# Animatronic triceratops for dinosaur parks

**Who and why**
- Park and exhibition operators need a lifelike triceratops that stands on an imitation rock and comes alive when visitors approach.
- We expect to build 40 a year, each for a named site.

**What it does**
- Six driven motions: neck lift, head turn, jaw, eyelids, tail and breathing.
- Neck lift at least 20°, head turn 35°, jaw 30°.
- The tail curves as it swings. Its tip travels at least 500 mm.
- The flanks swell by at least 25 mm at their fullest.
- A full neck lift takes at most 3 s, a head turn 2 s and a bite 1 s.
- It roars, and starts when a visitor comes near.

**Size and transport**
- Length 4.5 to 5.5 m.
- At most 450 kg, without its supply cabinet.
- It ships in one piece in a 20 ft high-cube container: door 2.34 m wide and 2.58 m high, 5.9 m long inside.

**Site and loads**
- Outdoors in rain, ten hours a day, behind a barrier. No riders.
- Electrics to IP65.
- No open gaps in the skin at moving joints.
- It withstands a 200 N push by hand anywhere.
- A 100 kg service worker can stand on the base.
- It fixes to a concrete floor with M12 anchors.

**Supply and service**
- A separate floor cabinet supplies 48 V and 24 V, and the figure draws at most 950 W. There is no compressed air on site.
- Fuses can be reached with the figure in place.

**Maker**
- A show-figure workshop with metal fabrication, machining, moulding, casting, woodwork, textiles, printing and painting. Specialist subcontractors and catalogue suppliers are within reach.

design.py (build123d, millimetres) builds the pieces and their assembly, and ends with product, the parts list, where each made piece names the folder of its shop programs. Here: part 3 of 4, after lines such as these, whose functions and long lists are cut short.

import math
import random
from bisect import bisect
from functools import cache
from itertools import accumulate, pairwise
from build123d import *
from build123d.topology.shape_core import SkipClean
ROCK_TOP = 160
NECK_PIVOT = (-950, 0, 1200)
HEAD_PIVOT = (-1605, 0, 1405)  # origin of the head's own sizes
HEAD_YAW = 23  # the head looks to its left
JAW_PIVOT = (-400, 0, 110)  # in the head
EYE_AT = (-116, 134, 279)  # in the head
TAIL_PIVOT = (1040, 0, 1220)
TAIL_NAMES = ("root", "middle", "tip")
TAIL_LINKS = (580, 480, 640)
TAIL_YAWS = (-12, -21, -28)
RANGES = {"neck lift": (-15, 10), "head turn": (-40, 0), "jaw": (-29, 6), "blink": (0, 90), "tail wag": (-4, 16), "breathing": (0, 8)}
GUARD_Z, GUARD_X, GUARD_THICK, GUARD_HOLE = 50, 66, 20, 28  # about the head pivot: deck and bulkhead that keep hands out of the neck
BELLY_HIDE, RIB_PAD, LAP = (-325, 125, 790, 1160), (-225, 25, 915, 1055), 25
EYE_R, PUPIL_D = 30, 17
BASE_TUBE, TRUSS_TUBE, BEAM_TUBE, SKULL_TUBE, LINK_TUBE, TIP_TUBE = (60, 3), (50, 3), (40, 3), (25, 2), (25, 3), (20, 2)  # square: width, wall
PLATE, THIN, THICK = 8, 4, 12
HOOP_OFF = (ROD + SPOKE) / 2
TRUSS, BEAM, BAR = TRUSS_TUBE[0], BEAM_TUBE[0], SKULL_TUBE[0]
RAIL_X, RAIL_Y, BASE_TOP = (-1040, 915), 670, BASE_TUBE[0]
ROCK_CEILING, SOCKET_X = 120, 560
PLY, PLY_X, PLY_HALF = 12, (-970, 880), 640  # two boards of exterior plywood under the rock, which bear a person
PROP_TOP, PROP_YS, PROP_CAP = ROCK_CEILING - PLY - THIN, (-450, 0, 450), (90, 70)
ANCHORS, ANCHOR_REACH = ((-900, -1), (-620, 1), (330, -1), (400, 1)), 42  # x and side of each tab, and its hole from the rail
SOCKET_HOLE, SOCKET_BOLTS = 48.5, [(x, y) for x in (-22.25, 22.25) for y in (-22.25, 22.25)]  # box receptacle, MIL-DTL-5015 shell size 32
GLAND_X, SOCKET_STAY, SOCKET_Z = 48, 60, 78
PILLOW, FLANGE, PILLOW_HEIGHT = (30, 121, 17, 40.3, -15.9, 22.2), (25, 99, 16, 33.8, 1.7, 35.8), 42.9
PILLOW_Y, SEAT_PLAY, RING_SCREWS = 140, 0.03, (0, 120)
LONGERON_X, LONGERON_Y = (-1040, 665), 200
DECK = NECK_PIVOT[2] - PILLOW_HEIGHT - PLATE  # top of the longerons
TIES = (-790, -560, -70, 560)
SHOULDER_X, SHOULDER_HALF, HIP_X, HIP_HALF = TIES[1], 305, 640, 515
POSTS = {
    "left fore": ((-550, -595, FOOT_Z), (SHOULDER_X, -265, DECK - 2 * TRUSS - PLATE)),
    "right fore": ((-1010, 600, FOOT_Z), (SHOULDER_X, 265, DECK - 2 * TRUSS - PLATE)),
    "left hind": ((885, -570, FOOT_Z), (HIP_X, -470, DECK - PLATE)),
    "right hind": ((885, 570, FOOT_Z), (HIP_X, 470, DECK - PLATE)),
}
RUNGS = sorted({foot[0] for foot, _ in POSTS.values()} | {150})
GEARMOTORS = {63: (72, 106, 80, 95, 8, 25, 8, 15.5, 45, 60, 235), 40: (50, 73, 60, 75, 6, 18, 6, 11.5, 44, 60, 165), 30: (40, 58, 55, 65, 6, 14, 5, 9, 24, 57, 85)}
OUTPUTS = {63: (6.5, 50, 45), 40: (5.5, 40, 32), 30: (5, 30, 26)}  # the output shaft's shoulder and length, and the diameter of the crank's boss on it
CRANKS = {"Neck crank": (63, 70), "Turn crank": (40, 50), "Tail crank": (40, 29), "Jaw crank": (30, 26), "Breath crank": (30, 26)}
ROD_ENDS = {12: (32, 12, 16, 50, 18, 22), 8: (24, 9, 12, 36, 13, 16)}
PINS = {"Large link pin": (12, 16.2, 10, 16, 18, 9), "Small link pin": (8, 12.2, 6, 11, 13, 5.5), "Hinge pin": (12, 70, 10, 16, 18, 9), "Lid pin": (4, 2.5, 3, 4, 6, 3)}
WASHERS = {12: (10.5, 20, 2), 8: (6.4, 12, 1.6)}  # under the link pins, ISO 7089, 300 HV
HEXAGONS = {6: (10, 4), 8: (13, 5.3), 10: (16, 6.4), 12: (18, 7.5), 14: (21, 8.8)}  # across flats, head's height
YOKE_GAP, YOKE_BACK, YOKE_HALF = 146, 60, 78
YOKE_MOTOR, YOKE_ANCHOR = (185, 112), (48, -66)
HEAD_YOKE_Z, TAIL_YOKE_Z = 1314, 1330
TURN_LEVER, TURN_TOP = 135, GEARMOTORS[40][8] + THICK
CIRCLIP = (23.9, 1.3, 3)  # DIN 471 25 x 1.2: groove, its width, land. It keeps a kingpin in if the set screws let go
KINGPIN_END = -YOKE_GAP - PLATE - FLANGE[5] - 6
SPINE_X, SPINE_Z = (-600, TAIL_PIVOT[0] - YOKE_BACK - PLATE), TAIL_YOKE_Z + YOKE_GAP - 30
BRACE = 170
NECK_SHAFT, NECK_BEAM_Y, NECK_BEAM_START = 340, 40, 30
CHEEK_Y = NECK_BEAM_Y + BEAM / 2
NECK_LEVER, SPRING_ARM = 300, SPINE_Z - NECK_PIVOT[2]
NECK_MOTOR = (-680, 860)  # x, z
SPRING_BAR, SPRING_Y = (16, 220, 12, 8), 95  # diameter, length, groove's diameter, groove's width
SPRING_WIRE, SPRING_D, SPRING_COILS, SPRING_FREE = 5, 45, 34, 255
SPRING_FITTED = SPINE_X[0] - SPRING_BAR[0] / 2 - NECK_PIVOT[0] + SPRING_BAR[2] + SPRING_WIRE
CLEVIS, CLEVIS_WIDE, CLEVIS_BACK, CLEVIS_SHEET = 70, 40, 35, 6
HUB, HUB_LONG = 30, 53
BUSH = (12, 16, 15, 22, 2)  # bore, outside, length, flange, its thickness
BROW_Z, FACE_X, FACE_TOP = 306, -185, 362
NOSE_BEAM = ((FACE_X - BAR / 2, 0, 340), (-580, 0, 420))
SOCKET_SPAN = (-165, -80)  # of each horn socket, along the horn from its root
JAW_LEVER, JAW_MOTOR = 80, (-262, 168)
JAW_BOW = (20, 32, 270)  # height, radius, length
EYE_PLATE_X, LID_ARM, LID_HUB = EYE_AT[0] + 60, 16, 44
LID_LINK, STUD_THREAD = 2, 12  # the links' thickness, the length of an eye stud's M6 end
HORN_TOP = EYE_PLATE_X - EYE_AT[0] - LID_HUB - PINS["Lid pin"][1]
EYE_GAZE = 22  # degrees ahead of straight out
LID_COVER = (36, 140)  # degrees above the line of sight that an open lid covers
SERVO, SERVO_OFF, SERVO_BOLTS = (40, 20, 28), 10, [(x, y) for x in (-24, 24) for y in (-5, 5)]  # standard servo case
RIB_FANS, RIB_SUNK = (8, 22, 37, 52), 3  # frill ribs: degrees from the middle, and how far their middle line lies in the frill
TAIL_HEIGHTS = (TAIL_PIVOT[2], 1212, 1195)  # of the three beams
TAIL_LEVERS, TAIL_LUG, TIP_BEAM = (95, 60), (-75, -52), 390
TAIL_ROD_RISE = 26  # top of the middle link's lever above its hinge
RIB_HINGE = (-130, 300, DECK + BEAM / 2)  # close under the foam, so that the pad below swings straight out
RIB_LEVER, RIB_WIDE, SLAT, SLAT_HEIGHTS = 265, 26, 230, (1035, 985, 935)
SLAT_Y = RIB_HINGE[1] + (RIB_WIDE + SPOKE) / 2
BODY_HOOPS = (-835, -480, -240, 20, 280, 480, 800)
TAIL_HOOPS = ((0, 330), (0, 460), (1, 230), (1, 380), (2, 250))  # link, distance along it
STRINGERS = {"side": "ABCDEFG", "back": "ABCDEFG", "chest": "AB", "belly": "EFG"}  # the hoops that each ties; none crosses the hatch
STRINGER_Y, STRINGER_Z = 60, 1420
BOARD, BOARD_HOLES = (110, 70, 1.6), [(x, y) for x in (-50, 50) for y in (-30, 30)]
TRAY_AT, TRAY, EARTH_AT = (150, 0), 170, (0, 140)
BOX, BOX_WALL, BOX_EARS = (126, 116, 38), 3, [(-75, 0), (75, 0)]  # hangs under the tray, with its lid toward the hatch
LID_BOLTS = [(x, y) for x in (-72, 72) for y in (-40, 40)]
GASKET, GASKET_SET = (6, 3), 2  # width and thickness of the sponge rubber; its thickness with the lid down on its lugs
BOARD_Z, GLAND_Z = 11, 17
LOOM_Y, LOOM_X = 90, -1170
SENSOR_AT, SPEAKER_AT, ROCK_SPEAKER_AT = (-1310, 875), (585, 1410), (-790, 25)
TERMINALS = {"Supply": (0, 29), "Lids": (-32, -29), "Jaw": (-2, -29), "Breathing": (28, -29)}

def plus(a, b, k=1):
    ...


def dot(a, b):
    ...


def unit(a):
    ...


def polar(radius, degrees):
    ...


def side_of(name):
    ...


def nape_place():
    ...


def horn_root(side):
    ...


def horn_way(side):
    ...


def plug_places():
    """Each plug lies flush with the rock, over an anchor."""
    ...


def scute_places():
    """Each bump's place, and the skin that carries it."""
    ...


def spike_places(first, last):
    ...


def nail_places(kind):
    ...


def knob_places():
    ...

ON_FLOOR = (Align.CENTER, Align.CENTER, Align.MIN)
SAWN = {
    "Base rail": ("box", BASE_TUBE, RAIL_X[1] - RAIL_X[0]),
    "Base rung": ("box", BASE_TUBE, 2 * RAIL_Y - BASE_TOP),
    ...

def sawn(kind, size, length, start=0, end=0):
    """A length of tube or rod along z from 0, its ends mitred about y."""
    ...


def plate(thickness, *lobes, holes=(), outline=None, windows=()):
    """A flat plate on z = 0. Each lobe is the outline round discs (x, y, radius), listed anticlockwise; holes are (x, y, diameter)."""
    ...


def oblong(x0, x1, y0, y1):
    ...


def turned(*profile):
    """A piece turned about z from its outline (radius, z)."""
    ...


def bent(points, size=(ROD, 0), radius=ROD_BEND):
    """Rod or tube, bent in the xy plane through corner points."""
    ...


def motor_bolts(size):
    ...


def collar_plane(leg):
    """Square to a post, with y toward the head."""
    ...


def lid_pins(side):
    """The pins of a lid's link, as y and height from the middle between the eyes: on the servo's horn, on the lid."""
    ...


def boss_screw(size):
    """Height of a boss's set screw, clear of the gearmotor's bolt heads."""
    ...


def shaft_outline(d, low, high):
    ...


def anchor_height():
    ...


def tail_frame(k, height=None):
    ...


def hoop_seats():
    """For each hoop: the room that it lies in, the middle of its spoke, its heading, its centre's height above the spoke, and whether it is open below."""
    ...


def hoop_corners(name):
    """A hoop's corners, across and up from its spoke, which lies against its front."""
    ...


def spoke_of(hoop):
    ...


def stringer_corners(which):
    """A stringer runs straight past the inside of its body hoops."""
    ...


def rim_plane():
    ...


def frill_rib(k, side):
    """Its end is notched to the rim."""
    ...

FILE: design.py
def make_horn_socket():
    return sawn(*SAWN["Horn socket"])


def make_horn_stem():
    return sawn(*SAWN["Horn stem"])


def make_jaw_drop():
    return sawn(*SAWN["Jaw drop"])


def make_jaw_bar():
    return sawn(*SAWN["Jaw bar"])


def make_tail_mast():
    return sawn(*SAWN["Tail mast"])


def make_tail_root_beam():
    return sawn(*SAWN["Tail root beam"])


def make_tail_middle_beam():
    return sawn(*SAWN["Tail middle beam"])


def make_tail_tip_beam():
    return sawn(*SAWN["Tail tip beam"])


def make_rib_arm():
    return sawn(*SAWN["Rib arm"])


def make_rib_slat():
    return sawn(*SAWN["Rib slat"])


def make_body_hoop_a():
    return bent(hoop_corners("Body hoop A"))


def make_body_spoke_a():
    return sawn(*spoke_of("Body hoop A"))


def make_body_hoop_b():
    return bent(hoop_corners("Body hoop B"))


def make_body_spoke_b():
    return sawn(*spoke_of("Body hoop B"))


def make_body_hoop_c():
    return bent(hoop_corners("Body hoop C"))


def make_body_spoke_c():
    return sawn(*spoke_of("Body hoop C"))


def make_body_hoop_d():
    return bent(hoop_corners("Body hoop D"))


def make_body_spoke_d():
    return sawn(*spoke_of("Body hoop D"))


def make_body_hoop_e():
    return bent(hoop_corners("Body hoop E"))


def make_body_spoke_e():
    return sawn(*spoke_of("Body hoop E"))


def make_body_hoop_f():
    return bent(hoop_corners("Body hoop F"))


def make_body_spoke_f():
    return sawn(*spoke_of("Body hoop F"))


def make_body_hoop_g():
    return bent(hoop_corners("Body hoop G"))


def make_body_spoke_g():
    return sawn(*spoke_of("Body hoop G"))


def make_neck_hoop_a():
    return bent(hoop_corners("Neck hoop A"))


def make_neck_spoke_a():
    return sawn(*spoke_of("Neck hoop A"))


def make_neck_hoop_b():
    return bent(hoop_corners("Neck hoop B"))


def make_neck_spoke_b():
    return sawn(*spoke_of("Neck hoop B"))


def make_neck_hoop_c():
    return bent(hoop_corners("Neck hoop C"))


def make_neck_spoke_c():
    return sawn(*spoke_of("Neck hoop C"))


def make_snout_hoop_a():
    return bent(hoop_corners("Snout hoop A"))


def make_snout_spoke_a():
    return sawn(*spoke_of("Snout hoop A"))


def make_snout_hoop_b():
    return bent(hoop_corners("Snout hoop B"))


def make_snout_spoke_b():
    return sawn(*spoke_of("Snout hoop B"))


def make_tail_hoop_a():
    return bent(hoop_corners("Tail hoop A"))


def make_tail_spoke_a():
    return sawn(*spoke_of("Tail hoop A"))


def make_tail_hoop_b():
    return bent(hoop_corners("Tail hoop B"))


def make_tail_spoke_b():
    return sawn(*spoke_of("Tail hoop B"))


def make_tail_hoop_c():
    return bent(hoop_corners("Tail hoop C"))


def make_tail_spoke_c():
    return sawn(*spoke_of("Tail hoop C"))


def make_tail_hoop_d():
    return bent(hoop_corners("Tail hoop D"))


def make_tail_spoke_d():
    return sawn(*spoke_of("Tail hoop D"))


def make_tail_hoop_e():
    return bent(hoop_corners("Tail hoop E"))


def make_tail_spoke_e():
    return sawn(*spoke_of("Tail hoop E"))


def make_side_stringer():
    return bent(stringer_corners("side"))


def make_back_stringer():
    return bent(stringer_corners("back"))


def make_chest_stringer():
    return bent(stringer_corners("chest"))


def make_belly_stringer():
    return bent(stringer_corners("belly"))


def make_left_frill_rib_a():
    return frill_rib(0, -1)


def make_left_frill_rib_b():
    return frill_rib(1, -1)


def make_left_frill_rib_c():
    return frill_rib(2, -1)


def make_left_frill_rib_d():
    return frill_rib(3, -1)


def make_right_frill_rib_a():
    return frill_rib(0, 1)


def make_right_frill_rib_b():
    return frill_rib(1, 1)


def make_right_frill_rib_c():
    return frill_rib(2, 1)


def make_right_frill_rib_d():
    return frill_rib(3, 1)


# ---------------------------------------------------------------- eyes and electrics
def eyeball(side):
    gaze = (-math.sin(math.radians(EYE_GAZE)), side * math.cos(math.radians(EYE_GAZE)), -0.1)
    with BuildPart() as part:
        Sphere(EYE_R)
        with Locations(Plane.YZ.offset(EYE_R)):
            Hole(3.05, EYE_R - 9)
        with Locations(plus((0, 0, 0), unit(gaze), EYE_R + 4)):
            Sphere(PUPIL_D / 2 + 2, mode=Mode.SUBTRACT)
    return part.part


def make_left_eye():
    return eyeball(-1)


def make_right_eye():
    return eyeball(1)


def eyelid(side):
    """A slice of a shell about the x axis, with a hub and an arm behind the eye."""
    start, arm = (LID_COVER[0] if side > 0 else 180 - LID_COVER[1]), polar(LID_ARM, 90 + side * 45)
    lever = plate(5, [(0, 0, 7), (*arm, 4.5)], holes=[(*arm, 4)])
    with BuildPart() as part:
        with BuildSketch(Plane.XY.rotated((start, 0, 0))):
            Circle(EYE_R + 2.5)
            Circle(EYE_R + 0.6, mode=Mode.SUBTRACT)
            with Locations((0, 4)):
                Rectangle(4 * EYE_R, 2 * EYE_R, align=(Align.CENTER, Align.MIN), mode=Mode.INTERSECT)
        revolve(axis=Axis.X, revolution_arc=LID_COVER[1] - LID_COVER[0])
        with BuildSketch(Plane.YZ.offset(EYE_R + 0.2)):
            Circle(6.5)
        extrude(amount=LID_HUB - EYE_R - 1)
        with Locations(Plane.YZ.offset(LID_HUB - 5)):
            add(lever)
        with Locations(Plane.YZ.offset(LID_HUB)):
            Hole(3.1, 20)
    return part.part


def make_left_eyelid():
    return eyelid(-1)


def make_right_eyelid():
    return eyelid(1)


def make_junction_board():
    return plate(BOARD[2], outline=oblong(-BOARD[0] / 2, BOARD[0] / 2, -BOARD[1] / 2, BOARD[1] / 2), holes=[(*p, 3.2) for p in BOARD_HOLES])


def gland_places():
    return [Plane((x, math.copysign(BOX[1] / 2, y), GLAND_Z), (1, 0, 0), (0, y, 0)) for x, y in TERMINALS.values()]


def box_rim():
    """Length, width and corner radius round the outside of the gasket."""
    grow = GASKET[0] - BOX_WALL
    return BOX[0] + 2 * grow, BOX[1] + 2 * grow, 6 + grow


def make_board_box():
    """Every screw lies outside the gasket or in a blind hole."""
    length, width, height = BOX
    with BuildPart() as part:
        with BuildSketch():
            RectangleRounded(length, width, 6)
        extrude(amount=height)
        with BuildSketch(Plane.XY.offset(height)):
            RectangleRounded(*box_rim())
        extrude(amount=-6)
        with BuildSketch():
            SlotCenterToCenter(2 * BOX_EARS[1][0], 14)
        extrude(amount=THIN)
        with BuildSketch(Plane.XY.offset(height)), Locations(*((0, y) for x, y in LID_BOLTS[:2])):
            SlotCenterToCenter(2 * LID_BOLTS[-1][0], 12)
        extrude(amount=-11)
        with BuildSketch(Plane.XY.offset(height)), Locations(*LID_BOLTS):
            Circle(5.5)
        extrude(amount=GASKET_SET)
        with BuildSketch(Plane.XY.offset(BOX_WALL)):
            RectangleRounded(length - 2 * BOX_WALL, width - 2 * BOX_WALL, 6 - BOX_WALL)
        extrude(amount=height, mode=Mode.SUBTRACT)
        with BuildSketch(), Locations(*BOARD_HOLES):
            Circle(4)
        extrude(amount=BOARD_Z)
        for z, places, d, depth in ((BOARD_Z, BOARD_HOLES, 4, 6), (height + GASKET_SET, LID_BOLTS, 5, 13), (THIN, BOX_EARS, 4.5, THIN)):
            with BuildSketch(Plane.XY.offset(z)), Locations(*places):
                Circle(d / 2)
            extrude(amount=-depth, mode=Mode.SUBTRACT)
        with Locations(*gland_places()):
            Hole(8.2, BOX_WALL)
    return part.part


def make_box_gasket():
    length, width, radius = box_rim()
    with BuildPart() as part:
        with BuildSketch():
            RectangleRounded(length, width, radius)
            RectangleRounded(length - 2 * GASKET[0], width - 2 * GASKET[0], radius - GASKET[0], mode=Mode.SUBTRACT)
        extrude(amount=GASKET[1])
    return part.part


def make_box_lid():
    with BuildPart() as part:
        with BuildSketch():
            RectangleRounded(*box_rim())
            with Locations(*((0, y) for x, y in LID_BOLTS[:2])):
                SlotCenterToCenter(2 * LID_BOLTS[-1][0], 14)
            with Locations(*LID_BOLTS):
                Circle(2.25, mode=Mode.SUBTRACT)
        extrude(amount=BOX_WALL)
    return part.part


# ---------------------------------------------------------------- bought parts
def gearmotor(size):
    """A worm reducer with its motor. The output face lies on z = 0, and the motor points along x."""
    half, width, pilot, _, bolt, shaft, _, _, _, square, length = GEARMOTORS[size]
    with BuildPart() as part:
        with BuildSketch(), Locations((0, size / 4)):
            RectangleRounded(2 * half, 2 * half + size / 2, size / 4)
        extrude(amount=-width)
        Cylinder(pilot / 2, 3, align=ON_FLOOR)
        with BuildSketch(Plane.XY.offset(-width)), GridLocations(size / 4, 1, 5, 1):
            Rectangle(size / 8, 4 * half)  # cooling ribs
        extrude(amount=5, mode=Mode.SUBTRACT)
        worm = Plane((half, size, -width / 2), (0, 1, 0), (1, 0, 0))
        for start, end, across in ((0, 15, square - 14), (15, 15 + 0.8 * length, square), (15 + 0.8 * length, 15 + length, square - 6)):  # bell, motor, encoder
            with BuildSketch(worm.offset(start)) as section:
                Rectangle(across, across)
                chamfer(section.vertices(), across / 7)
            extrude(amount=end - start)
        with Locations(motor_plug(size)):
            Box(24, 18, 40, align=ON_FLOOR)  # keyed plug for power, brake and encoder
        Hole(shaft / 2 + 3.05, width - 10)
        with Locations(*motor_bolts(size)):
            Hole(bolt / 2, 2 * bolt)
    return part.part


def motor_plug(size):
    half, width, *_, square, length = GEARMOTORS[size]
    return (half + 0.7 * length, size, -width / 2 - square / 2 - 14)


def output_shaft(size):
    (_, width, _, _, _, shaft, key, key_top, *_), (shoulder, length, _) = GEARMOTORS[size], OUTPUTS[size]
    blank = turned((0, 10.5 - width), (shaft / 2 + 3, 10.5 - width), (shaft / 2 + 3, shoulder), (shaft / 2 - 0.01, shoulder), *shaft_outline(shaft - 0.02, 0, shoulder + length)[3:])
    with BuildPart() as part:
        add(blank)
        with Locations((0, 0, shoulder + 4)):
            Box(key_top, key - 0.02, length - 8, align=(Align.MIN, Align.CENTER, Align.MIN))
    return part.part


def make_pillow_block():
    """The shaft runs along z, and the foot lies toward -y."""
    _, pitch, foot, ring, _, _ = PILLOW
    with BuildPart() as part:
        Cylinder(41, 26)
        with BuildSketch(Plane.XZ.offset(PILLOW_HEIGHT)):
            RectangleRounded(165, 48, 8)
            with GridLocations(pitch, 1, 2, 1):
                Circle(8.5, mode=Mode.SUBTRACT)
        extrude(amount=-foot)
        Hole(ring / 2 + 0.05)
    return part.part


def make_flange_bearing():
    _, pitch, foot, ring, _, _ = FLANGE
    flange = plate(foot, *([(0, 0, 34), (0, y * pitch / 2, 15.5)] for y in (-1, 1)), holes=[(0, y * pitch / 2, 16) for y in (-1, 1)])
    with BuildPart() as part:
        add(flange)
        Cylinder(31, 27, align=ON_FLOOR)
        Hole(ring / 2 + 0.05)
    return part.part


def inner_ring(bore, pitch, foot, ring, low, high):
    with BuildPart() as part:
        with BuildSketch(Plane.XY.offset(low)):
            Circle(ring / 2)
            Circle(bore / 2, mode=Mode.SUBTRACT)
        extrude(amount=high - low)
        for angle in RING_SCREWS:
            with BuildSketch(Plane((0, 0, high - 4.5), z_dir=(*polar(1, 90 + angle), 0))):
                Circle(3)
            extrude(amount=ring, mode=Mode.SUBTRACT)
    return part.part


def rod_end(bore):
    """The eye lies about z, and the shank points along x."""
    head, width, ball_width, reach, shank, depth = ROD_ENDS[bore]
    with BuildPart() as part:
        Cylinder(head / 2, width)
        Cylinder(0.65 * bore, ball_width)
        Box(head / 2 + 6, width - 1, width - 1, align=(Align.MIN, Align.CENTER, Align.CENTER))
        with BuildSketch(Plane.YZ.offset(reach)):
            RegularPolygon(shank / 2, 6)
        extrude(amount=head / 2 + 3 - reach)
        Hole(bore / 2)
        with Locations(Plane.YZ.offset(reach)):
            Hole(bore / 2, depth)
    return part.part


def socket_head(head, height, key, *shank):
    blank = turned((0, height), (head / 2, height), (head / 2, 0), *shank)
    with BuildPart() as part:
        add(blank)
        with BuildSketch(Plane.XY.offset(height)):
            RegularPolygon(key / 2, 6, major_radius=False)
        extrude(amount=-0.55 * height, mode=Mode.SUBTRACT)
    return part.part


def shoulder_screw(name):
    """The shoulder seats on z = 0, with the thread below it."""
    d, length, thread, deep, head, height = PINS[name]
    r = d / 2 - 0.025
    screw = socket_head(head, height, d / 2, (r, 0), (r, -length), (thread / 2, -length), (thread / 2, -length - deep), (0, -length - deep))
    with BuildPart() as part, Locations((0, 0, length)):
        add(screw)
    return part.part


def cap_screw(d, length):
    return socket_head(1.5 * d + 1, d, d / 2 + 1, (d / 2, 0), (d / 2, -length), (0, -length))


def hex_bolt(d, length):
    with BuildPart() as part:
        with BuildSketch():
            RegularPolygon(HEXAGONS[d][0] / 2, 6, major_radius=False)
        extrude(amount=HEXAGONS[d][1])
        Cylinder(d / 2, length, align=(Align.CENTER, Align.CENTER, Align.MAX))
    return part.part


def hex_nut(d, height, over_insert=0):
    with BuildPart() as part:
        with BuildSketch():
            RegularPolygon(HEXAGONS[d][0] / 2, 6, major_radius=False)
        extrude(amount=height)
        if over_insert:
            Cylinder(0.43 * HEXAGONS[d][0], over_insert, align=ON_FLOOR)
        Hole(d / 2)
    return part.part


def washer(bore, outside, thick):
    return turned(*oblong(bore / 2, outside / 2, 0, thick))


def stud(d, length):
    return turned((0, 0), (d / 2, 0), (d / 2, 0.6 - length), (d / 2 - 0.6, -length), (0, -length))


def make_bush():
    bore, outside, length, flange, thick = BUSH
    return turned((bore / 2, thick), (flange / 2, thick), (flange / 2, 0), (outside / 2 + 0.015, 0), (outside / 2 + 0.015, thick - length), (bore / 2, thick - length))


def insert(d, length):
    return turned(*oblong(d / 2, d / 2 + 0.5, -length, 0))


def make_gland():
    body = turned((5.25, -8), (8, -8), (8, 6), (9.5, 6), (9.5, 17), (7, 22), (5.25, 22))
    with BuildPart() as part:
        with BuildSketch():
            RegularPolygon(9.5, 6, major_radius=False)
            Circle(6, mode=Mode.SUBTRACT)
        extrude(amount=4)
        add(body)
    return part.part


def make_gland_nut():
    with BuildPart() as part:
        with BuildSketch():
            RegularPolygon(9.5, 6, major_radius=False)
            Circle(8, mode=Mode.SUBTRACT)
        extrude(amount=4)
    return part.part


def make_earth_lug():
    with BuildPart() as part:
        Cylinder(6, 1, align=ON_FLOOR)
        Box(20, 5, 1, align=(Align.MIN, Align.CENTER, Align.MIN))
        with BuildSketch(Plane.YZ.offset(20)), Locations((0, 3)):
            Circle(2.4)
        extrude(amount=-9)
        Hole(3.2)
    return part.part


def make_circlip():
    with BuildPart() as part:
        with BuildSketch():
            with Locations((0.7, 0)):
                Circle(CIRCLIP[0] / 2 + 2.3)
            with Locations((-CIRCLIP[0] / 2 - 1.5, 0)):
                RectangleRounded(5.8, 12, 1.5)
                Rectangle(8, 2, mode=Mode.SUBTRACT)
                with GridLocations(1, 7, 1, 2):
                    Circle(1, mode=Mode.SUBTRACT)
            Circle(CIRCLIP[0] / 2, mode=Mode.SUBTRACT)
        extrude(amount=CIRCLIP[1] - 0.1)
    return part.part


def make_rail_plug():
    width, wall = BASE_TUBE
    with BuildPart() as part:
        with BuildSketch():
            RectangleRounded(width, width, 2 * wall)
        extrude(amount=5)
        with BuildSketch():
            RectangleRounded(width - 2 * wall, width - 2 * wall, wall)
            Rectangle(width - 4 * wall, width - 4 * wall, mode=Mode.SUBTRACT)
        extrude(amount=-18)
    return part.part


def make_lid_servo():
    """The tabs bear on z = 0, and the output looks up."""
    length, width, depth = SERVO
    with BuildPart() as part:
        with Locations((SERVO_OFF, 0, -depth)):
            Box(length, width, depth + 9, align=ON_FLOOR)
        with BuildSketch(), Locations((SERVO_OFF, 0)):
            Rectangle(length + 15, width - 1)
            with Locations(*SERVO_BOLTS):
                Circle(1.8, mode=Mode.SUBTRACT)
        extrude(amount=2.5)
        with Locations((0, 0, 9)):
            Hole(3.05, 8)
    return part.part


def make_servo_output():
    top = HORN_TOP - 1.5
    shaft = turned((0, 1.2), (3, 1.2), (3, top - 3), (0, top - 3))
    with BuildPart() as part:
        add(shaft)
        with BuildSketch(Plane.XY.offset(top)):
            RegularPolygon(2.95, 6)
        extrude(amount=-3)
        with Locations((0, 0, top)):
            Hole(1.5, 6)
    return part.part

def make_servo_horn():
    with BuildPart() as part:
        with BuildSketch(Plane.XY.offset(HORN_TOP)):
            SlotCenterToCenter(2 * LID_ARM, 9)
            Circle(1.6, mode=Mode.SUBTRACT)
            with GridLocations(2 * LID_ARM, 1, 2, 1):
                Circle(1.5, mode=Mode.SUBTRACT)
        extrude(amount=-4)
        with BuildSketch():
            RegularPolygon(2.98, 6)
        extrude(amount=HORN_TOP - 1.5, mode=Mode.SUBTRACT)
    return part.part


def make_base_socket():
    barrel = turned((0, -22), (24, -22), (24, 0), (25.4, 0), (25.4, 25), (22.5, 25), (22.5, 8), (0, 8))
    with BuildPart() as part:
        with BuildSketch():
            RectangleRounded(57.2, 57.2, 5)
            with Locations(*SOCKET_BOLTS):
                Circle(2.2, mode=Mode.SUBTRACT)
        extrude(amount=3)
        add(barrel)
        with Locations((0, 22, 8)):
            Box(3, 3, 12, align=ON_FLOOR)  # key
    return part.part


def make_small_socket():
    return turned((0, -12), (6, -12), (6, 0), (9, 0), (9, 4), (6, 4), (6, 14), (4.5, 14), (4.5, 6), (0, 6))


def make_sensor_post():
    body = turned((0, 0), (48, 0), (48, 10), (9, 12), (9, 145), (27, 150), (27, 196), (40, 196), (40, 200), (0, 226))
    with BuildPart() as part:
        add(body)
        with BuildSketch(Plane((0, 0, 174), z_dir=(-1, 0, 0))):
            Circle(11)  # lens
        extrude(amount=31)
    return part.part


def speaker(depth, width, height):
    with BuildPart() as part:
        Box(depth, width, height, align=ON_FLOOR)
        chamfer(part.edges(), 5)
        with BuildSketch(Plane((-depth / 2, 0, height / 2), (0, 1, 0), (1, 0, 0))):
            RectangleRounded(width - 30, height - 30, 10)  # grille
        extrude(amount=3, mode=Mode.SUBTRACT)
    return part.part


# ---------------------------------------------------------------- putting together
PLACES, BODIES, JOINS, JOINTS, LOOPS, SLINGS, STUDS, PLUGS = {}, {"frame": []}, [], [], [], [], {}, {}
ORIGIN, AHEAD, BACK, LEFT, RIGHT, DOWN, UP = (0, 0, 0), (-1, 0, 0), (1, 0, 0), (0, -1, 0), (0, 1, 0), (0, 0, -1), (0, 0, 1)
SIDES = {"Left": -1, "Right": 1}
ROD_SEATS = {
    "Left breath rod": ("Breath crank-1", "Rib plate-1"), "Right breath rod": ("Breath crank-1", "Rib plate-2"),
    "Neck rod": ("Neck crank-1", "Neck lever-1"), "Turn rod": ("Turn crank-1", "Turn lever-1"), "Jaw rod": ("Jaw crank-1", "Jaw lever-1"),
    "Tail rod": ("Tail crank-1", "Turn lever-2"), "Tail root rod": ("Anchor post-1", "Tail middle lever-1"), "Tail middle rod": ("Tail lug-1", "Tail tip lever-1"),
}
HEAD = Pos(HEAD_PIVOT) * Rot(0, 0, HEAD_YAW)
HEAD_YOKE, TAIL_YOKE = Pos(HEAD_PIVOT[0], 0, HEAD_YOKE_Z), Pos(TAIL_PIVOT[0], 0, TAIL_YOKE_Z) * Rot(0, 180, 0)


def at(origin, z=UP, x=None):
    """The place of a piece whose z axis points one way, and whose x axis points as nearly as it can another."""
    z = unit(z)
    x = x or (RIGHT if abs(z[0]) > 0.9 else BACK)
    return Plane(origin, plus(x, z, -dot(x, z)), z).location


def by(way, distance):
    return plus(ORIGIN, way, distance)


def heading(a, b):
    return math.degrees(math.atan2(b[1] - a[1], b[0] - a[0]))


class Bench:
    """Where pieces are put together: the body that they belong to, their frame of reference, and the steps so far."""

    def __init__(self, body, frame, steps):
        self.body, self.frame, self.steps = body, frame, steps

    def on(self, place=Location(), body=None):
        return Bench(body or self.body, self.frame * place, self.steps)

    def aside(self, place=Location(), body=None):
        return Bench(body or self.body, self.frame * place, [])

    def point(self, p=ORIGIN):
        return [round(v, 4) for v in (self.frame * Pos(p)).position]

    def way(self, v=UP):
        return [round(u, 7) for u in (self.frame * Pos(v)).position - self.frame.position]

    def sees(self, other, p=ORIGIN):
        return tuple((self.frame.inverse() * other.frame * Pos(p)).position)

    def step(self, copies, moves):
        """moves lead from the place outward."""
        if len(moves) == 1:
            self.steps.append({"put": copies, "from": self.way(unit(moves[0])), "travel": round(math.hypot(*moves[0]))})
        else:
            self.steps.append({"put": copies, **({"path": [self.way(move) for move in moves]} if moves else {})})

    def place(self, name, place=Location()):
        PLACES.setdefault(name, []).append(self.frame * place)
        BODIES.setdefault(self.body, []).append(f"{name}-{len(PLACES[name])}")
        return BODIES[self.body][-1]

    def put(self, name, place=Location(), *moves, **joins):
        copy = self.place(name, place)
        JOINS.extend([copy, other, how] for how, others in joins.items() for other in ([others] if isinstance(others, str) else others))
        self.step([copy], moves)
        return copy

    def fit(self, name, group, *moves):
        self.steps.append({"group": name, "steps": group.steps})
        self.step([f"@{name}"], moves)

    def hinge(self, name, on):
        """This bench's body turns about its z axis."""
        JOINTS.append({"name": name, "type": "hinge", "on": on, "moves": self.body, "at": self.point(), "axis": self.way(),
                       **({"range": list(RANGES[name])} if name in RANGES else {})})


def put_hoop(bench, name, beams, travel=300):
    """A hoop and its spoke, on a bench in the figure's frame, or in the head's for the snout."""
    _, middle, yaw, _, _ = hoop_seats()[name]
    across, along, spoke = (*polar(1, yaw + 90), 0), (*polar(1, yaw), 0), name.replace("hoop", "spoke")
    spoke = bench.put(spoke, at(plus(middle, across, -spoke_of(name)[2] / 2), across), by(across, 800), weld=beams)
    moves = [by(along, travel)] if travel else [by(along, 5), by(UP, 400)]
    return bench.put(name, at(plus(middle, along, HOOP_OFF), along, across), *moves, weld=spoke)


def put_set_screw(bench, shaft, z):
    bench.put("Set screw", at((0, shaft / 2 + 6, z), RIGHT), by(RIGHT, 14))


def lock_ring(bench, bearing):
    for angle in RING_SCREWS:
        put_set_screw(bench.on(Rot(0, 0, angle)), bearing[0] - SEAT_PLAY, bearing[5] - 4.5)


def put_bolts(bench, places, grip):
    for place in places:
        bench.on(place).put("Bearing bolt", Location(), by(UP, 50))
        bench.on(place).put("Bearing nut", at((0, 0, -grip), DOWN), by(DOWN, 25))


def put_hub(bench):
    return bench.put("Hinge hub")


def put_bushes(bench, hub):
    for way in (UP, DOWN):
        bench.put("Bush", at(by(way, HUB_LONG / 2), way), by(way, 20), press=hub)


def put_hinge_pin(bench):
    bench.put("Hinge pin", Pos(0, 0, -CLEVIS / 2), by(UP, 90))
    bench.put("Hinge nut", at((0, 0, -CLEVIS / 2), DOWN), by(DOWN, 20))


def put_rod(name, first, second, bore, *moves):
    """A push rod between two pins, each given as a bench on the face that the pin stands on.
    The washers are first stuck on those faces with retaining compound, so that they stay when a pin is out."""
    _, _, ball_width, reach, _, depth = ROD_ENDS[bore]
    size, far = "Large" if bore > 8 else "Small", first.sees(second)
    length, lift = math.hypot(*far[:2]), WASHERS[bore][2]
    rod = first.aside(Pos(0, 0, lift + ball_width / 2 + 0.1) * Rot(0, 0, heading(ORIGIN, far)), name.lower())
    piece = name.replace("Left b", "B").replace("Right b", "B")
    STUDS[piece] = (bore, 2 * math.floor((length - 2 * (reach - depth) - 4) / 2))
    rod.put(piece, at(((length + STUDS[piece][1]) / 2, 0, 0), BACK))
    for end in (rod, rod.on(Pos(length, 0, 0) * Rot(0, 0, 180))):
        end.put(f"{size} lock nut", at((reach, 0, 0), BACK), by(AHEAD, 35))
        end.put(f"{size} rod end", Location(), by(AHEAD, 30))
    for bench, seat in zip((first, second), ROD_SEATS[name]):
        bench.put(f"{size} washer", Location(), by(UP, 10), glue=seat)
    first.fit(name.lower(), rod, *(plus(first.sees(rod, move), first.sees(rod), -1) for move in moves or [by(UP, 15)]))
    for bench in (first, second):
        bench.put(f"{size} link pin", Pos(0, 0, lift), by(UP, 2 * ball_width + 2))
    rod.hinge(rod.body, first.body)
    LOOPS.append({"between": [rod.body, second.body], "at": rod.point((length, 0, 0)), "axis": rod.way()})


def put_gearmotor(bench, name, crank_name, joint, hinge, pin, *moves):
    """A gearmotor on the plate at this bench, and its crank, set so that it swings evenly as the pin goes through the joint's range.
    Gives the bench of the crank's pin."""
    size, throw = CRANKS[crank_name]
    bolt, shaft, seat = (GEARMOTORS[size][k] for k in (4, 5, 8))
    far, arm = bench.sees(pin)[:2], hinge.sees(pin)
    length = round(sum(math.hypot(*bench.sees(hinge.on(Rot(0, 0, end)), arm)[:2]) for end in RANGES[joint]) / 2)
    swing = math.degrees(math.acos((throw**2 + dot(far, far) - length**2) / (2 * throw * math.hypot(*far))))
    output = bench.on(Rot(0, 0, heading(ORIGIN, far) - CRANK_SIDES[joint] * swing), f"{joint} crank")
    unit_parts = [bench.place(f"{name} gearmotor"), output.place(f"{name} output")]
    bench.step(unit_parts, [by(DOWN, sum(OUTPUTS[size][:2]) + 2), *moves])
    for p in motor_bolts(size):
        bench.put(f"Bolt M{bolt}", Pos(*p, PLATE), by(UP, 22))
    weldment = output.aside()
    weldment.put(crank_name, Pos(0, 0, seat), by(UP, 15), weld=weldment.put(f"{name} boss"))
    output.fit(output.body, weldment, by(UP, OUTPUTS[size][1] + 2))
    put_set_screw(output, shaft - 0.02, boss_screw(size))
    output.hinge(output.body, bench.body)
    PLUGS[joint] = (unit_parts, bench.on(Pos(motor_plug(size))))
    return output.on(Pos(throw, 0, seat + THICK))


def put_yoke(bench, beams):
    back = bench.put("Yoke back", at((YOKE_BACK, 0, 0), BACK, DOWN), by(AHEAD, 50), weld=beams)
    shelf = bench.put("Yoke shelf", Location(), by(AHEAD, 400), weld=back)
    bench.put("Yoke plate", Pos(0, 0, -YOKE_GAP - PLATE), by(AHEAD, 200), weld=back)
    return shelf


def flange_seats(bench):
    return [bench.on(Pos(0, 0, PLATE)), bench.on(at((0, 0, -YOKE_GAP - PLATE), DOWN))]


def put_flange_bearings(bench, moving):
    for seat in flange_seats(bench):
        seat.step([seat.place("Flange bearing"), seat.on(body=moving).place("Flange ring")], [by(UP, 60)])
        put_bolts(seat, [Pos(0, side * FLANGE[1] / 2, FLANGE[2]) for side in (-1, 1)], FLANGE[2] + PLATE)


def put_kingpin(bench, angle):
    """Gives the lever, on which a mast stands, and the place of its pin."""
    kingpin = bench.put("Kingpin")
    lever = bench.put("Turn lever", Pos(0, 0, TURN_TOP - PLATE - 2) * Rot(0, 0, angle), by(UP, 20), weld=kingpin)
    return lever, Pos(*polar(TURN_LEVER, angle), TURN_TOP)


def lock_kingpin(bench):
    for seat in flange_seats(bench):
        lock_ring(seat, FLANGE)
    bench.put("Circlip", Pos(0, 0, KINGPIN_END + CIRCLIP[2] + 0.05), by(DOWN, 10))


def put_truss(frame, rungs):
    middle, under = DECK - TRUSS / 2, DECK - TRUSS
    longerons = [frame.put("Longeron", at((LONGERON_X[0], -LONGERON_Y, middle), BACK))]
    ties = [frame.put("Cross tie", at((x, TRUSS / 2 - LONGERON_Y, middle), RIGHT), by(UP, 100), weld=longerons) for x in TIES]
    longerons.append(frame.put("Longeron", at((LONGERON_X[0], LONGERON_Y, middle), BACK), by(RIGHT, 100), weld=ties))
    uprights = [frame.put("Upright", Pos(x, 0, DECK), by(UP, 100), weld=tie) for x, tie in zip(TIES[1:], ties[1:])]
    spine = frame.put("Spine", at((SPINE_X[0], 0, SPINE_Z), BACK), by(UP, 100), weld=uprights)
    frame.put("Spring bar", at((SPINE_X[0] - SPRING_BAR[0] / 2, 0, SPINE_Z), RIGHT), by(UP, 100), weld=spine)
    for side in (-1, 1):
        for k in (1, 3):
            frame.put("Knee brace", at((TIES[k], side * (BEAM / 2 + BRACE), DECK), (0, -side, 1), UP), (0, side * 100, 100), weld=[ties[k], uprights[k - 1]])
    hoops = [put_hoop(frame, name, longerons if x < LONGERON_X[1] else spine, 1000 - x) for name, x in zip(hoop_seats(), BODY_HOOPS)]
    frame.put("Back stringer", at(ORIGIN, LEFT), by(DOWN, 112), by(BACK, 1900), weld=hoops)
    for name in ("belly", "chest"):
        frame.put(f"{name.title()} stringer", at((0, STRINGER_Y, 0), LEFT), by(UP, 70), by(AHEAD, 1900), weld=[f"Body hoop {letter}-1" for letter in STRINGERS[name]])
    for side in (-1, 1):
        frame.put("Side stringer", at((0, 0, STRINGER_Z), (0, 0, side)), (0, -side * 140, 0), by(BACK, 1900), weld=hoops)
    beams = {"fore": frame.put("Shoulder beam", at((SHOULDER_X, -SHOULDER_HALF, middle - TRUSS), RIGHT), by(LEFT, 700), weld=[*longerons, ties[1]]),
             "hind": frame.put("Hip beam", at((HIP_X, -HIP_HALF, middle + TRUSS), RIGHT), by(LEFT, 900), weld=longerons)}
    for leg, (foot, top) in POSTS.items():
        out = (0, side_of(leg) * 300, 0)
        cap = frame.put("Post cap", Pos(top), out, weld=beams[leg[-4:]])
        tube = frame.put("Hind post" if "hind" in leg else f"{leg.capitalize()} post", at(foot, plus(top, foot, -1), DOWN), out, weld=cap)
        frame.put("Foot plate", Pos(plus(foot, DOWN, PLATE)), out, weld=[tube, rungs[foot[0]]])
    for side, longeron in zip((-1, 1), longerons):
        frame.put("Bearing pad", at((NECK_PIVOT[0], side * PILLOW_Y, DECK), UP, (side, 0, 0)), by(UP, 100), weld=longeron)
        arm = frame.put("Rib arm", at((RIB_HINGE[0], side * (LONGERON_Y - TRUSS / 2), RIB_HINGE[2]), (0, side, 0)), (0, side * 300, 0), weld=longeron)
        frame.put("Clevis", rib_hinge(side), (0, side * 300, 0), weld=arm)
    frame.put("Neck motor plate", NECK_UNIT, by(AHEAD, 600), weld=[ties[0], beams["fore"]])
    frame.put("Breath motor plate", BREATH_UNIT, by(AHEAD, 20), by(LEFT, 100), by(DOWN, 115), by(LEFT, 400), weld=ties[2])
    yoke = frame.on(TAIL_YOKE)
    yoke.put("Anchor post", Pos(*YOKE_ANCHOR, PLATE), by(UP, 60), weld=put_yoke(yoke, spine))
    frame.put("Board tray", Pos(*TRAY_AT, DECK), by(LEFT, 700), weld=longerons)
    for x, tie in zip(TIES[:3], ties):
        for side in (-1, 1):
            frame.put("Loom staple", at((x, side * LOOM_Y, DECK), BACK, UP), by(UP, 2), by(AHEAD, 30), by(UP, 100), weld=tie)


def rib_hinge(side):
    return at((RIB_HINGE[0], side * RIB_HINGE[1], RIB_HINGE[2]), AHEAD, (0, side, 0))


NECK_UNIT = at((NECK_MOTOR[0], GEARMOTORS[63][8] + THICK - CHEEK_Y - PLATE - 2, NECK_MOTOR[1]), LEFT)
BREATH_UNIT = at((TIES[2] - TRUSS / 2, 0, RIB_HINGE[2] - RIB_LEVER), AHEAD, LEFT)
JAW_UNIT = at((JAW_MOTOR[0], -BAR / 2 - PLATE, JAW_MOTOR[1]), RIGHT)
CRANK_SIDES = {"neck lift": -1, "head turn": 1, "jaw": -1, "tail wag": 1, "breathing": 1}


def put_ribs(frame):
    face, (_, y, z) = TIES[2] - TRUSS / 2 - GEARMOTORS[30][8] - THICK, RIB_HINGE
    pins = [frame.on(at((face, side * LONGERON_Y, z - RIB_LEVER), AHEAD), f"{name.lower()} rib") for name, side in SIDES.items()]
    crank_pin = put_gearmotor(frame.on(BREATH_UNIT), "Small", "Breath crank", "breathing", frame.on(rib_hinge(-1)), pins[0], by(BACK, 600))
    for name, side in SIDES.items():
        rib = frame.aside(body=f"{name.lower()} rib")
        hub = put_hub(rib.on(rib_hinge(side)))
        web = rib.put("Rib plate", at((face + PLATE * (side < 0), side * y, z), (side, 0, 0), (0, side, 0)), by(DOWN, 50), weld=hub)
        for height in SLAT_HEIGHTS:
            rib.put("Rib slat", at(((sum(RIB_PAD[:2]) - SLAT) / 2, side * SLAT_Y, height), BACK), (0, side * 50, 0), weld=web)
        put_bushes(rib.on(rib_hinge(side)), hub)
        frame.fit(rib.body, rib, (0, side * 300, 0))
        put_hinge_pin(frame.on(rib_hinge(side)))
        rib.on(rib_hinge(side)).hinge("breathing" if side < 0 else rib.body, "frame")
    put_rod("Left breath rod", crank_pin, pins[0], 8)
    put_rod("Right breath rod", crank_pin.on(Pos(-2 * CRANKS["Breath crank"][1], 0, 0)), pins[1], 8, by(UP, 250), by(BACK, 500))


def put_tail(frame):
    yoke, links = frame.on(TAIL_YOKE), [frame.aside(body=f"tail {name}") for name in TAIL_NAMES]
    hinges = [tail_frame(k, TAIL_HEIGHTS[max(k - 1, 0)]).location for k in range(3)]
    top, lever_pin = put_kingpin(links[0].on(TAIL_YOKE), 90 + sum(RANGES["tail wag"]) / 2)
    roots = [links[0].on(hinges[0]).put("Tail mast", at((0, 0, TAIL_YOKE_Z - TURN_TOP - TAIL_HEIGHTS[0]), DOWN), by(DOWN, 50), weld=top),
             *(put_hub(link.on(hinge)) for link, hinge in zip(links[1:], hinges[1:]))]
    pin = yoke.on(lever_pin, "tail root")
    crank_pin = put_gearmotor(yoke.on(Pos(*YOKE_MOTOR)), "Turn", "Tail crank", "tail wag", frame.on(hinges[0]), pin, by(RIGHT, 20), by(AHEAD, 600))
    lug_z = TAIL_HEIGHTS[0] - BEAM / 2 - PLATE
    lug = tail_frame(0, lug_z).location * Pos(TAIL_LINKS[0] + TAIL_LUG[0], 0, 0)
    levers = [None, tail_frame(1, TAIL_HEIGHTS[0] + TAIL_ROD_RISE - PLATE - 2).location * Rot(0, 0, 90), tail_frame(2, lug_z).location * Rot(0, 0, 90)]
    for k, (name, link) in enumerate(zip(TAIL_NAMES, links)):
        line = link.on(tail_frame(k).location)
        beam = line.put(f"Tail {name} beam", at(((HUB if k else BEAM) / 2, 0, 0), BACK), by(BACK, 50), weld=roots[k])
        if k < 2:
            line.put("Clevis", Pos(TAIL_LINKS[k], 0, 0), by(BACK, 50), weld=beam)
        for letter, (carrier, _) in zip("ABCDE", TAIL_HOOPS):
            if carrier == k:
                put_hoop(link, f"Tail hoop {letter}", beam)
        if k:
            link.on(levers[k]).put(f"Tail {name} lever", Location(), by(BACK, 50), weld=roots[k])
            put_bushes(link.on(hinges[k]), roots[k])
            frame.on(hinges[k]).fit(link.body, link, by(BACK, 100))
            put_hinge_pin(frame.on(hinges[k], links[k - 1].body))
        else:
            link.put("Tail lug", lug, by(DOWN, 50), weld=beam)
            put_flange_bearings(yoke, link.body)
            yoke.fit(link.body, link, by(UP, 260))
            lock_kingpin(yoke.on(body=link.body))
        link.on(hinges[k]).hinge(link.body if k else "tail wag", links[k - 1].body if k else "frame")
    put_rod("Tail rod", crank_pin, pin, 12)
    # two crossing rods make each link follow the one ahead of it
    put_rod("Tail root rod", yoke.on(Pos(*YOKE_ANCHOR, PLATE + anchor_height())), frame.on(levers[1] * Pos(TAIL_LEVERS[0], 0, PLATE + 2), "tail middle"), 12, by(RIGHT, 32), by(DOWN, 25), by(BACK, 1200))
    put_rod("Tail middle rod", frame.on(lug * at((0, TAIL_LUG[1], 0), DOWN), "tail root"), frame.on(levers[2] * at((TAIL_LEVERS[1], 0, 0), DOWN), "tail tip"), 8, by(UP, 30), by(BACK, 700))


def put_neck(frame):
    neck, (x, _, z) = frame.aside(body="neck"), NECK_PIVOT
    beams = [neck.put("Neck beam", at((x - NECK_BEAM_START, side * NECK_BEAM_Y, z), AHEAD), by(UP, 100)) for side in (-1, 1)]
    yoke, angle = neck.on(HEAD_YOKE), 90 - sum(RANGES["head turn"]) / 2
    put_yoke(yoke, beams)
    for letter in "BAC":
        put_hoop(neck, f"Neck hoop {letter}", beams, 600)
    cheeks = [neck.put("Neck lever", at((x, -CHEEK_Y, z), LEFT), by(LEFT, 100), weld=beams[0]),
              neck.put("Neck cheek", at((x, CHEEK_Y + PLATE + 2, z), LEFT), by(RIGHT, 100), weld=beams[1])]
    neck.put("Neck shaft", at(NECK_PIVOT, RIGHT), by(LEFT, 300), weld=cheeks)
    neck.put("Spring bar", at((x, 0, SPINE_Z), RIGHT), by(LEFT, 200), weld=cheeks)
    for side, beam in zip((-1, 1), beams):
        neck.put("Loom staple", at((LOOM_X, side * CHEEK_Y, z), BACK, (0, side, 0)), (0, side * 100, 0), weld=beam)
    put_flange_bearings(yoke, "head")
    crank_pin = put_gearmotor(yoke.on(Pos(*YOKE_MOTOR)), "Turn", "Turn crank", "head turn", yoke, yoke.on(Pos(*polar(TURN_LEVER, angle))), by(BACK, 188), by(RIGHT, 300))
    pillows = [at((x, side * PILLOW_Y, z), (0, side, 0), (-side, 0, 0)) for side in (-1, 1)]
    for pillow in map(neck.on, pillows):
        pillow.step([pillow.on(body="frame").place("Pillow block"), pillow.place("Pillow ring")], [by(UP, 80)])
    hinge, pin = frame.on(at(NECK_PIVOT, RIGHT), "neck"), frame.on(at((x, -CHEEK_Y - PLATE - 2, z - NECK_LEVER), LEFT), "neck")
    lift_pin = put_gearmotor(frame.on(NECK_UNIT), "Neck", "Neck crank", "neck lift", hinge, pin, by(AHEAD, 900))
    frame.fit("neck", neck, by(UP, 10), by(AHEAD, 400))
    for pillow in pillows:
        put_bolts(frame.on(pillow), [at((end * PILLOW[1] / 2, PILLOW[2] - PILLOW_HEIGHT, 0), RIGHT) for end in (-1, 1)], PILLOW[2] + PLATE)
        lock_ring(frame.on(pillow, "neck"), PILLOW)
    hinge.hinge("neck lift", "frame")
    put_rod("Neck rod", lift_pin, pin, 12, by(UP, 30), by(BACK, 260), by(UP, 700))
    for side in (-1, 1):
        frame.put("Balance spring", at(spring_ends(side)[0], BACK, UP), (0, side * 60, 0))
    put_skull(frame, angle, Bench(crank_pin.body, crank_pin.frame, frame.steps))


def spring_ends(side):
    start = (NECK_PIVOT[0] - (SPRING_BAR[2] + SPRING_WIRE) / 2, side * SPRING_Y, SPINE_Z)
    return start, plus(start, BACK, SPRING_FITTED)


def put_skull(frame, angle, crank_pin):
    group = frame.aside(body="head")
    skull = group.on(HEAD)
    top, lever_pin = put_kingpin(group.on(HEAD_YOKE), angle)
    mast = skull.put("Skull mast", at((0, 0, BROW_Z), DOWN), by(UP, 50), weld=top)
    jaw_beam = skull.put("Jaw beam", at((-BEAM / 2, 0, JAW_PIVOT[2]), AHEAD), by(AHEAD, 50), weld=mast)
    face_post = skull.put("Face post", at((FACE_X, 0, FACE_TOP), DOWN), by(UP, 50), weld=jaw_beam)
    nose_beam = skull.put("Nose beam", at(NOSE_BEAM[0], plus(NOSE_BEAM[1], NOSE_BEAM[0], -1), DOWN), by(AHEAD, 50), weld=face_post)
    brow = skull.put("Brow plate", Pos(0, 0, BROW_Z), by(UP, 100), weld=[mast, face_post])
    skull.put("Eye plate", at((EYE_PLATE_X, 0, EYE_AT[2]), BACK), by(LEFT, 300), weld=brow)
    skull.put("Clevis", at(JAW_PIVOT, LEFT, AHEAD), by(AHEAD, 50), weld=jaw_beam)
    skull.put("Jaw motor plate", JAW_UNIT, by(LEFT, 50), weld=jaw_beam)
    for letter in "AB":
        put_hoop(skull, f"Snout hoop {letter}", nose_beam, 0)
    for side in (-1, 1):
        skull.put("Horn socket", horn_seat(side), by(horn_way(side), 100), weld=brow)
    ribs = [skull.put(f"{name} frill rib {letter}", Rot(0, 0, side * fan) * at(ORIGIN, LEFT), (*polar(200, side * fan), 0), weld=brow)
            for name, side in SIDES.items() for letter, fan in zip("ABCD", RIB_FANS)]
    skull.put("Frill rim", rim_plane().location, (200, 0, 70), weld=ribs)
    put_eyes(skull.on(at((EYE_PLATE_X, 0, EYE_AT[2]), AHEAD, LEFT)), skull)
    put_jaw(skull)
    skull.on(nape_place()).put("Nape", Location(), by(LEFT, 60), by(UP, 150), glue=[ribs[0], ribs[len(RIB_FANS)]])
    frame.fit("skull", group, by(UP, 260))
    yoke = frame.on(HEAD_YOKE, "head")
    lock_kingpin(yoke)
    yoke.hinge("head turn", "neck")
    put_rod("Turn rod", crank_pin, yoke.on(lever_pin), 12)


def horn_seat(side):
    return at(plus(horn_root(side), horn_way(side), SOCKET_SPAN[0]), horn_way(side))


def put_eyes(front, skull):
    """One servo works both lids: the left by a parallel link, the right by a crossing one."""
    horn, x = front.on(Rot(0, 0, -45), "lid horn"), EYE_PLATE_X - HORN_TOP
    PLUGS["blink"] = ([front.place("Lid servo", Rot(0, 0, 180)), horn.place("Servo output")], front.on(Pos(-SERVO_OFF - SERVO[0] / 2, 0, -20) * Rot(0, 90, 0)))
    front.step(PLUGS["blink"][0], [by(UP, 40), by(BACK, 250)])
    for u, v in SERVO_BOLTS:
        front.put("Screw M3", Pos(-SERVO_OFF - u, -v, 2.5), by(UP, 12))
    horn.put("Servo horn", Location(), by(UP, 10))
    horn.put("Short screw", Pos(0, 0, HORN_TOP), by(UP, 10))
    skull.on(at((x, 0, EYE_AT[2]), BACK), horn.body).hinge("blink", "head")
    for name, side in SIDES.items():
        centre, (near, far) = (EYE_AT[0], side * EYE_AT[1], EYE_AT[2]), ((x, y, EYE_AT[2] + z) for y, z in lid_pins(side))
        eye_stud = front.put("Eye stud", Pos(-centre[1], 0, 0), by(UP, 20))
        front.put("Nut M6", at((-centre[1], 0, -THIN), DOWN), by(DOWN, 12))
        lid = skull.aside(body=f"{name.lower()} lid")
        link = lid.on(at(plus(near, AHEAD, (PINS["Lid pin"][1] - LID_LINK) / 2), AHEAD, plus(far, near, -1)), f"{name.lower()} lid link")
        shell, seat = lid.put(f"{name} eyelid", Pos(centre)), at(plus(far, AHEAD, PINS["Lid pin"][1]), BACK)
        lid.put("Insert M3", seat, by(BACK, 10), press=shell)
        link.put(f"{name} lid link", Location(), by(DOWN, 10))
        lid.put("Lid pin", seat, by(BACK, 10))
        lid.on(body="head").put(f"{name} eye", Pos(centre), by(DOWN, 70), glue=eye_stud)
        skull.fit(lid.body, lid, by(AHEAD, 50), (0, side * 200, 0))
        skull.on(body=horn.body).put("Lid pin", at(near, AHEAD), by(AHEAD, 10))
        lid.on(at(centre, BACK)).hinge(lid.body, "head")
        link.hinge(link.body, horn.body)
        LOOPS.append({"between": [link.body, lid.body], "at": skull.point(plus(far, AHEAD, LID_LINK / 2)), "axis": link.way()})


def put_jaw(skull):
    jaw, pivot, (x, _, z) = skull.aside(body="jaw"), at(JAW_PIVOT, LEFT, AHEAD), JAW_PIVOT
    face = GEARMOTORS[30][8] + THICK - BAR / 2 - PLATE
    hub = put_hub(jaw.on(pivot))
    drop = jaw.put("Jaw drop", at((x, 0, z - HUB / 2), DOWN), by(DOWN, 50), weld=hub)
    bar = jaw.put("Jaw bar", at((x, -SAWN["Jaw bar"][2] / 2, JAW_BOW[0]), RIGHT), by(DOWN, 50), weld=drop)
    jaw.put("Jaw bow", at((x - BAR / 2, 0, JAW_BOW[0]), UP, AHEAD), by(AHEAD, 50), weld=bar)
    jaw.put("Jaw lever", at((x, face - PLATE, z), RIGHT, UP), by(UP, 50), weld=hub)
    put_bushes(jaw.on(pivot), hub)
    skull.fit("jaw", jaw, by(AHEAD, 300))
    put_hinge_pin(skull.on(pivot))
    hinge, pin = skull.on(pivot, "jaw"), skull.on(at((x, face, z + JAW_LEVER), RIGHT), "jaw")
    hinge.hinge("jaw", "head")
    put_rod("Jaw rod", put_gearmotor(skull.on(JAW_UNIT), "Small", "Jaw crank", "jaw", hinge, pin, by(RIGHT, 200)), pin, 8)


def put_board(frame):
    under, earth = at((*TRAY_AT, DECK), DOWN, AHEAD), frame.on(Pos(*plus(TRAY_AT, EARTH_AT), DECK))
    earth.put("Bolt M6", at(ORIGIN, DOWN), by(DOWN, 20))
    earth.put("Earth lug", Pos(0, 0, THIN), by(UP, 20))
    earth.put("Nut M6", Pos(0, 0, THIN + 1), by(UP, 20))
    bench, hung, top = frame.aside(under), frame.on(under), BOX[2] + GASKET_SET
    box = bench.put("Board box")
    for p in BOARD_HOLES:
        bench.put("Insert M3", Pos(*p, BOARD_Z), by(UP, 40), press=box)
    for p in LID_BOLTS:
        bench.put("Insert M4", Pos(*p, top), by(UP, 15), press=box)
    for wall in gland_places():
        bench.on(wall.location).put("Gland", Location(), by(UP, 15))
        bench.on(wall.location).put("Gland nut", at((0, 0, -BOX_WALL), DOWN), by(DOWN, 8))
    bench.put("Junction board", Pos(0, 0, BOARD_Z), by(UP, 50))
    for p in BOARD_HOLES:
        bench.put("Short screw", Pos(*p, BOARD_Z + BOARD[2]), by(UP, 40))
    bench.put("Box gasket", Pos(0, 0, BOX[2]), by(UP, 10), glue=box)
    hung.fit("junction box", bench, by(UP, 100))
    for p in BOX_EARS:
        hung.put("Screw M4", Pos(*p, THIN), by(UP, 50))
    hung.put("Box lid", Pos(0, 0, top), by(UP, 30))
    for p in LID_BOLTS:
        hung.put("Box screw", Pos(*p, top + BOX_WALL), by(UP, 20))


def put_hide(bench, name, bodies, way, glue):
    """A hide that stretches between two bodies."""
    copy = bench.put(name, Location(), way, glue=glue)
    SLINGS.append([copy, *bodies])
    return copy


def put_rock(frame):
    caps = [(f"Prop cap-{k}", y) for k, y in enumerate(PROP_YS * len(RUNGS), 1)]
    boards = [frame.put(f"{name} rock board", Pos(0, 0, ROCK_CEILING - PLY), by(UP, PLY + 2), (0, -side * 200, 0), by(AHEAD, 2000), glue=[cap for cap, y in caps if y * side >= 0])
              for name, side in SIDES.items()]
    middle = frame.put("Rock", Location(), by(UP, ROCK_CEILING + 5), by(AHEAD, 2200), glue=boards)
    for (name, side), board in zip(SIDES.items(), boards):
        frame.put(f"{name} ledge", Location(), (0, side * 450, 0), glue=[middle, board])


def put_body_skin(frame):
    panel, legs, flanks = frame.put("Belly panel", Location(), by(DOWN, 350), by(BACK, 2200), glue=["Body hoop A-1", "Body hoop B-1", "Body hoop E-1"]), {-1: [], 1: []}, []
    put_rock(frame)
    for k, leg in enumerate(POSTS):
        tube = f"Hind post-{k - 1}" if "hind" in leg else f"{leg.capitalize()} post-1"
        for name, turn in (("Loom grommet" if leg == "right hind" else "Leg collar", 0), ("Leg collar", 180)):
            frame.on(collar_plane(leg).location * Rot(0, 0, turn)).put(name, Location(), by(RIGHT, 100), glue=tube)
        shin = frame.put(leg_name(leg), Location(), by(AHEAD, 300), glue=panel)
        legs[side_of(leg)] += [shin, frame.put(f"{leg.capitalize()} calf", Location(), by(BACK, 300), glue=shin)]
    for k, (name, side) in enumerate(SIDES.items()):
        rib = frame.on(body=f"{name.lower()} rib")
        flanks.append(frame.put(f"{name} flank", Location(), (0, side * 900, 0), glue=[panel, *flanks, *(f"Body hoop {letter}-1" for letter in "ABCDG"), *legs[side]]))
        pad = rib.put(f"{name} rib pad", Location(), (0, side * 200, 0), glue=[f"Rib slat-{k * len(SLAT_HEIGHTS) + n + 1}" for n in range(len(SLAT_HEIGHTS))])
        put_hide(frame, f"{name} belly hide", ("frame", rib.body), (0, side * 200, 0), glue=[flanks[k], pad])
    frame.put("Belly hatch", Location(), by(DOWN, 150), glue=panel)  # a bead of silicone, so that it takes a knife to open


def leg_name(leg):
    return leg.capitalize() + ("leg" if "fore" in leg else " leg")


def put_tail_skin(frame):
    body, ahead = "frame", ("Left flank-1", "Right flank-1")
    for k, name in enumerate(TAIL_NAMES):
        link, hides = frame.on(body=f"tail {name}"), []
        for side, foam in zip(("left", "right"), ahead):
            hides.append(put_hide(link, f"Tail {name} {side} hide", (body, link.body), (*polar(300, TAIL_YAWS[k] + 70 * side_of(side)), 0), glue=[foam, *hides]))
        hoops = [f"Tail hoop {letter}-1" for letter, hoop in zip("ABCDE", TAIL_HOOPS) if hoop[0] == k]
        skin = link.put(f"Tail {name} skin", Location(), (*polar(1500 - 500 * k, TAIL_YAWS[k]), 0), glue=[*hoops, *hides])
        body, ahead = link.body, (skin, skin)


def put_head_skin(frame):
    """The drives in neck, head and tail are reached by slitting the skin and gluing it again, as is usual in the trade."""
    neck, head, jaw, cores, halves, hides, linings = frame.on(body="neck"), frame.on(HEAD, "head"), frame.on(HEAD, "jaw"), [], [], [], []
    nape, guard = "Nape-1", neck.on(Pos(HEAD_PIVOT))
    decks = [guard.put("Neck deck", at((0, 0, GUARD_Z + GUARD_THICK * (side < 0)), (0, 0, side)), (0, side * 400, 0)) for side in (-1, 1)]
    guard.put("Neck bulkhead", at((GUARD_X, 0, 0), BACK), by(RIGHT, 500), glue=decks)
    for (name, side), deck in zip(SIDES.items(), decks):
        cores.append(neck.put(f"{name} neck skin", Location(), (0, side * 500, 0), glue=[deck, *cores, *(f"Neck hoop {letter}-1" for letter in "ABC")]))
    for letter, names, way in (("A", ["Left"], by(LEFT, 900)), ("B", SIDES, by(DOWN, 300)), ("C", ["Right"], by(RIGHT, 900))):
        edges = [f"{name} {foam}-1" for name in names for foam in ("flank", "head skin")] + [nape] * (letter != "B")
        hides.append(put_hide(neck, f"Neck hide panel {letter}", ("frame", "head"), way, glue=[*edges, *hides]))
    chin = jaw.put("Jaw skin", Location(), by(AHEAD, 400), glue="Jaw bow-1")
    jaw.put("Lower beak", Location(), by(UP, 100), by(AHEAD, 200), glue=chin)
    jaw.put("Tongue", Location(), by(UP, 125), by(AHEAD, 300), glue=chin)
    for name, side in SIDES.items():
        halves.append(head.put(f"{name} head skin", Location(), (0, side * 900, 0), glue=[nape, *halves, "Snout hoop A-1", "Snout hoop B-1", f"{name} frill rib B-1"]))
    left = put_hide(jaw, "Chin hide panel A", ("head", "jaw"), (-150, -150, -150), glue=[chin, halves[0]])
    put_hide(jaw, "Chin hide panel B", ("head", "jaw"), (-150, 150, -150), glue=[chin, halves[1], left])
    head.put("Palate", Location(), by(AHEAD, 200), glue=halves)
    head.put("Upper beak", Location(), by(AHEAD, 300), glue=halves)
    head.put("Nose horn", Location(), by(UP, 100), glue=halves)
    for k, (name, side) in enumerate(SIDES.items()):
        linings.append(head.put(f"{name} frill lining", Location(), (430, side * 260, 15), glue=[halves[k], *linings]))
        stem = head.put("Horn stem", horn_seat(side), by(horn_way(side), 250), glue=f"Horn socket-{k + 1}")
        head.put(f"{name} brow horn", Location(), by(horn_way(side), 420), glue=[stem, halves[k]])


def put_trim(frame):
    for name, places in (("Large spike", spike_places(0, 4)), ("Small spike", spike_places(4, 11)), ("Cheek knob", knob_places())):
        for k, place in enumerate(places):
            frame.on(HEAD * place, "head").put(name, Location(), by(UP, 60), glue=f"{'Right' if 2 * k >= len(places) else 'Left'} head skin-1")
    for kind in ("fore", "hind"):
        for k, place in enumerate(places := nail_places(kind)):
            frame.on(place).put(f"{kind.title()} nail", Location(), by(UP, 40), glue=leg_name(f"{'right' if 2 * k >= len(places) else 'left'} {kind}") + "-1")
    for place, skin in scute_places():
        frame.on(place, next(body for body, copies in BODIES.items() if skin in copies)).put("Scute", Location(), by(UP, 30), glue=skin)


def put_base(frame):
    """Gives the rungs, by their places."""
    middle = BASE_TOP / 2
    rails = [frame.put("Base rail", at((RAIL_X[0], -RAIL_Y, middle), BACK))]
    rungs = {x: frame.put("Base rung", at((x, middle - RAIL_Y, middle), RIGHT), by(UP, 100), weld=rails) for x in RUNGS}
    rails.append(frame.put("Base rail", at((RAIL_X[0], RAIL_Y, middle), BACK), by(RIGHT, 100), weld=rungs.values()))
    for x, inward in zip(RUNGS, (1, 0, 0, -1)):
        for y in PROP_YS:
            prop = frame.put("Rock prop", Pos(x, y, BASE_TOP), by(UP, 50), weld=rungs[x])
            frame.put("Prop cap", Pos(x + inward * (PROP_CAP[0] - BEAM - PLATE) / 2, y, PROP_TOP), by(UP, 50), weld=prop)
    for x, side in ANCHORS:
        frame.put("Anchor tab", at((x, side * (RAIL_Y - middle), 0), UP, (-side, 0, 0)), (0, -side * 50, 0), weld=rails[side > 0])
    stays = [frame.put("Socket stay", at((SOCKET_X + x, RAIL_Y + middle, middle), BACK), by(RIGHT, 50), weld=rails[1]) for x in (-68, 68 - THIN)]
    frame.on(SOCKET_PANEL).put("Socket plate", Pos(0, 0, -THIN), by(UP, 50), weld=stays)
    return rungs


def put_frame(frame):
    """The feet are welded where they come to stand on the rungs. The finished figure is lifted in two wide slings under chest and hips."""
    rungs, truss = put_base(frame), frame.aside()
    put_truss(truss, rungs)
    frame.fit("truss", truss, by(UP, 100))
    for k, side in enumerate((-1, 1), 1):
        for x, way in zip(RAIL_X, (AHEAD, BACK)):
            frame.put("Rail plug", at((x, side * RAIL_Y, BASE_TOP / 2), way), by(way, 30), press=f"Base rail-{k}")


def put_sockets(frame):
    """The loom is fed through the plate ahead of its socket, and laid on the bare frame."""
    panel = frame.on(SOCKET_PANEL)
    panel.put("Base socket", Location(), by(UP, 40))
    for p in SOCKET_BOLTS:
        panel.put("Screw M4", Pos(*p, 3), by(UP, 30))
    for side in (-1, 1):
        panel.put("Small socket", Pos(side * GLAND_X, 0), by(UP, 30))
        panel.put("Socket nut", at((side * GLAND_X, 0, -THIN), DOWN), by(DOWN, 15))


def put_loose(frame):
    frame.put("Rock speaker", Pos(*ROCK_SPEAKER_AT, ROCK_TOP), by(UP, 50), rests="Rock-1")
    frame.put("Boulder", Location(), by(UP, 150), by(AHEAD, 800), rests="Rock-1")
    for p in plug_places():
        frame.put("Rock plug", Pos(p), by(UP, 60), rests=f"{'Left' if p[1] < 0 else 'Right'} ledge-1")
    frame.put("Sensor post", Pos(*SENSOR_AT), by(UP, 50))
    frame.put("Speaker", Pos(*SPEAKER_AT), by(UP, 50))


SOCKET_PANEL = at((SOCKET_X, RAIL_Y + BASE_TOP / 2 + SOCKET_STAY + THIN, SOCKET_Z), RIGHT)
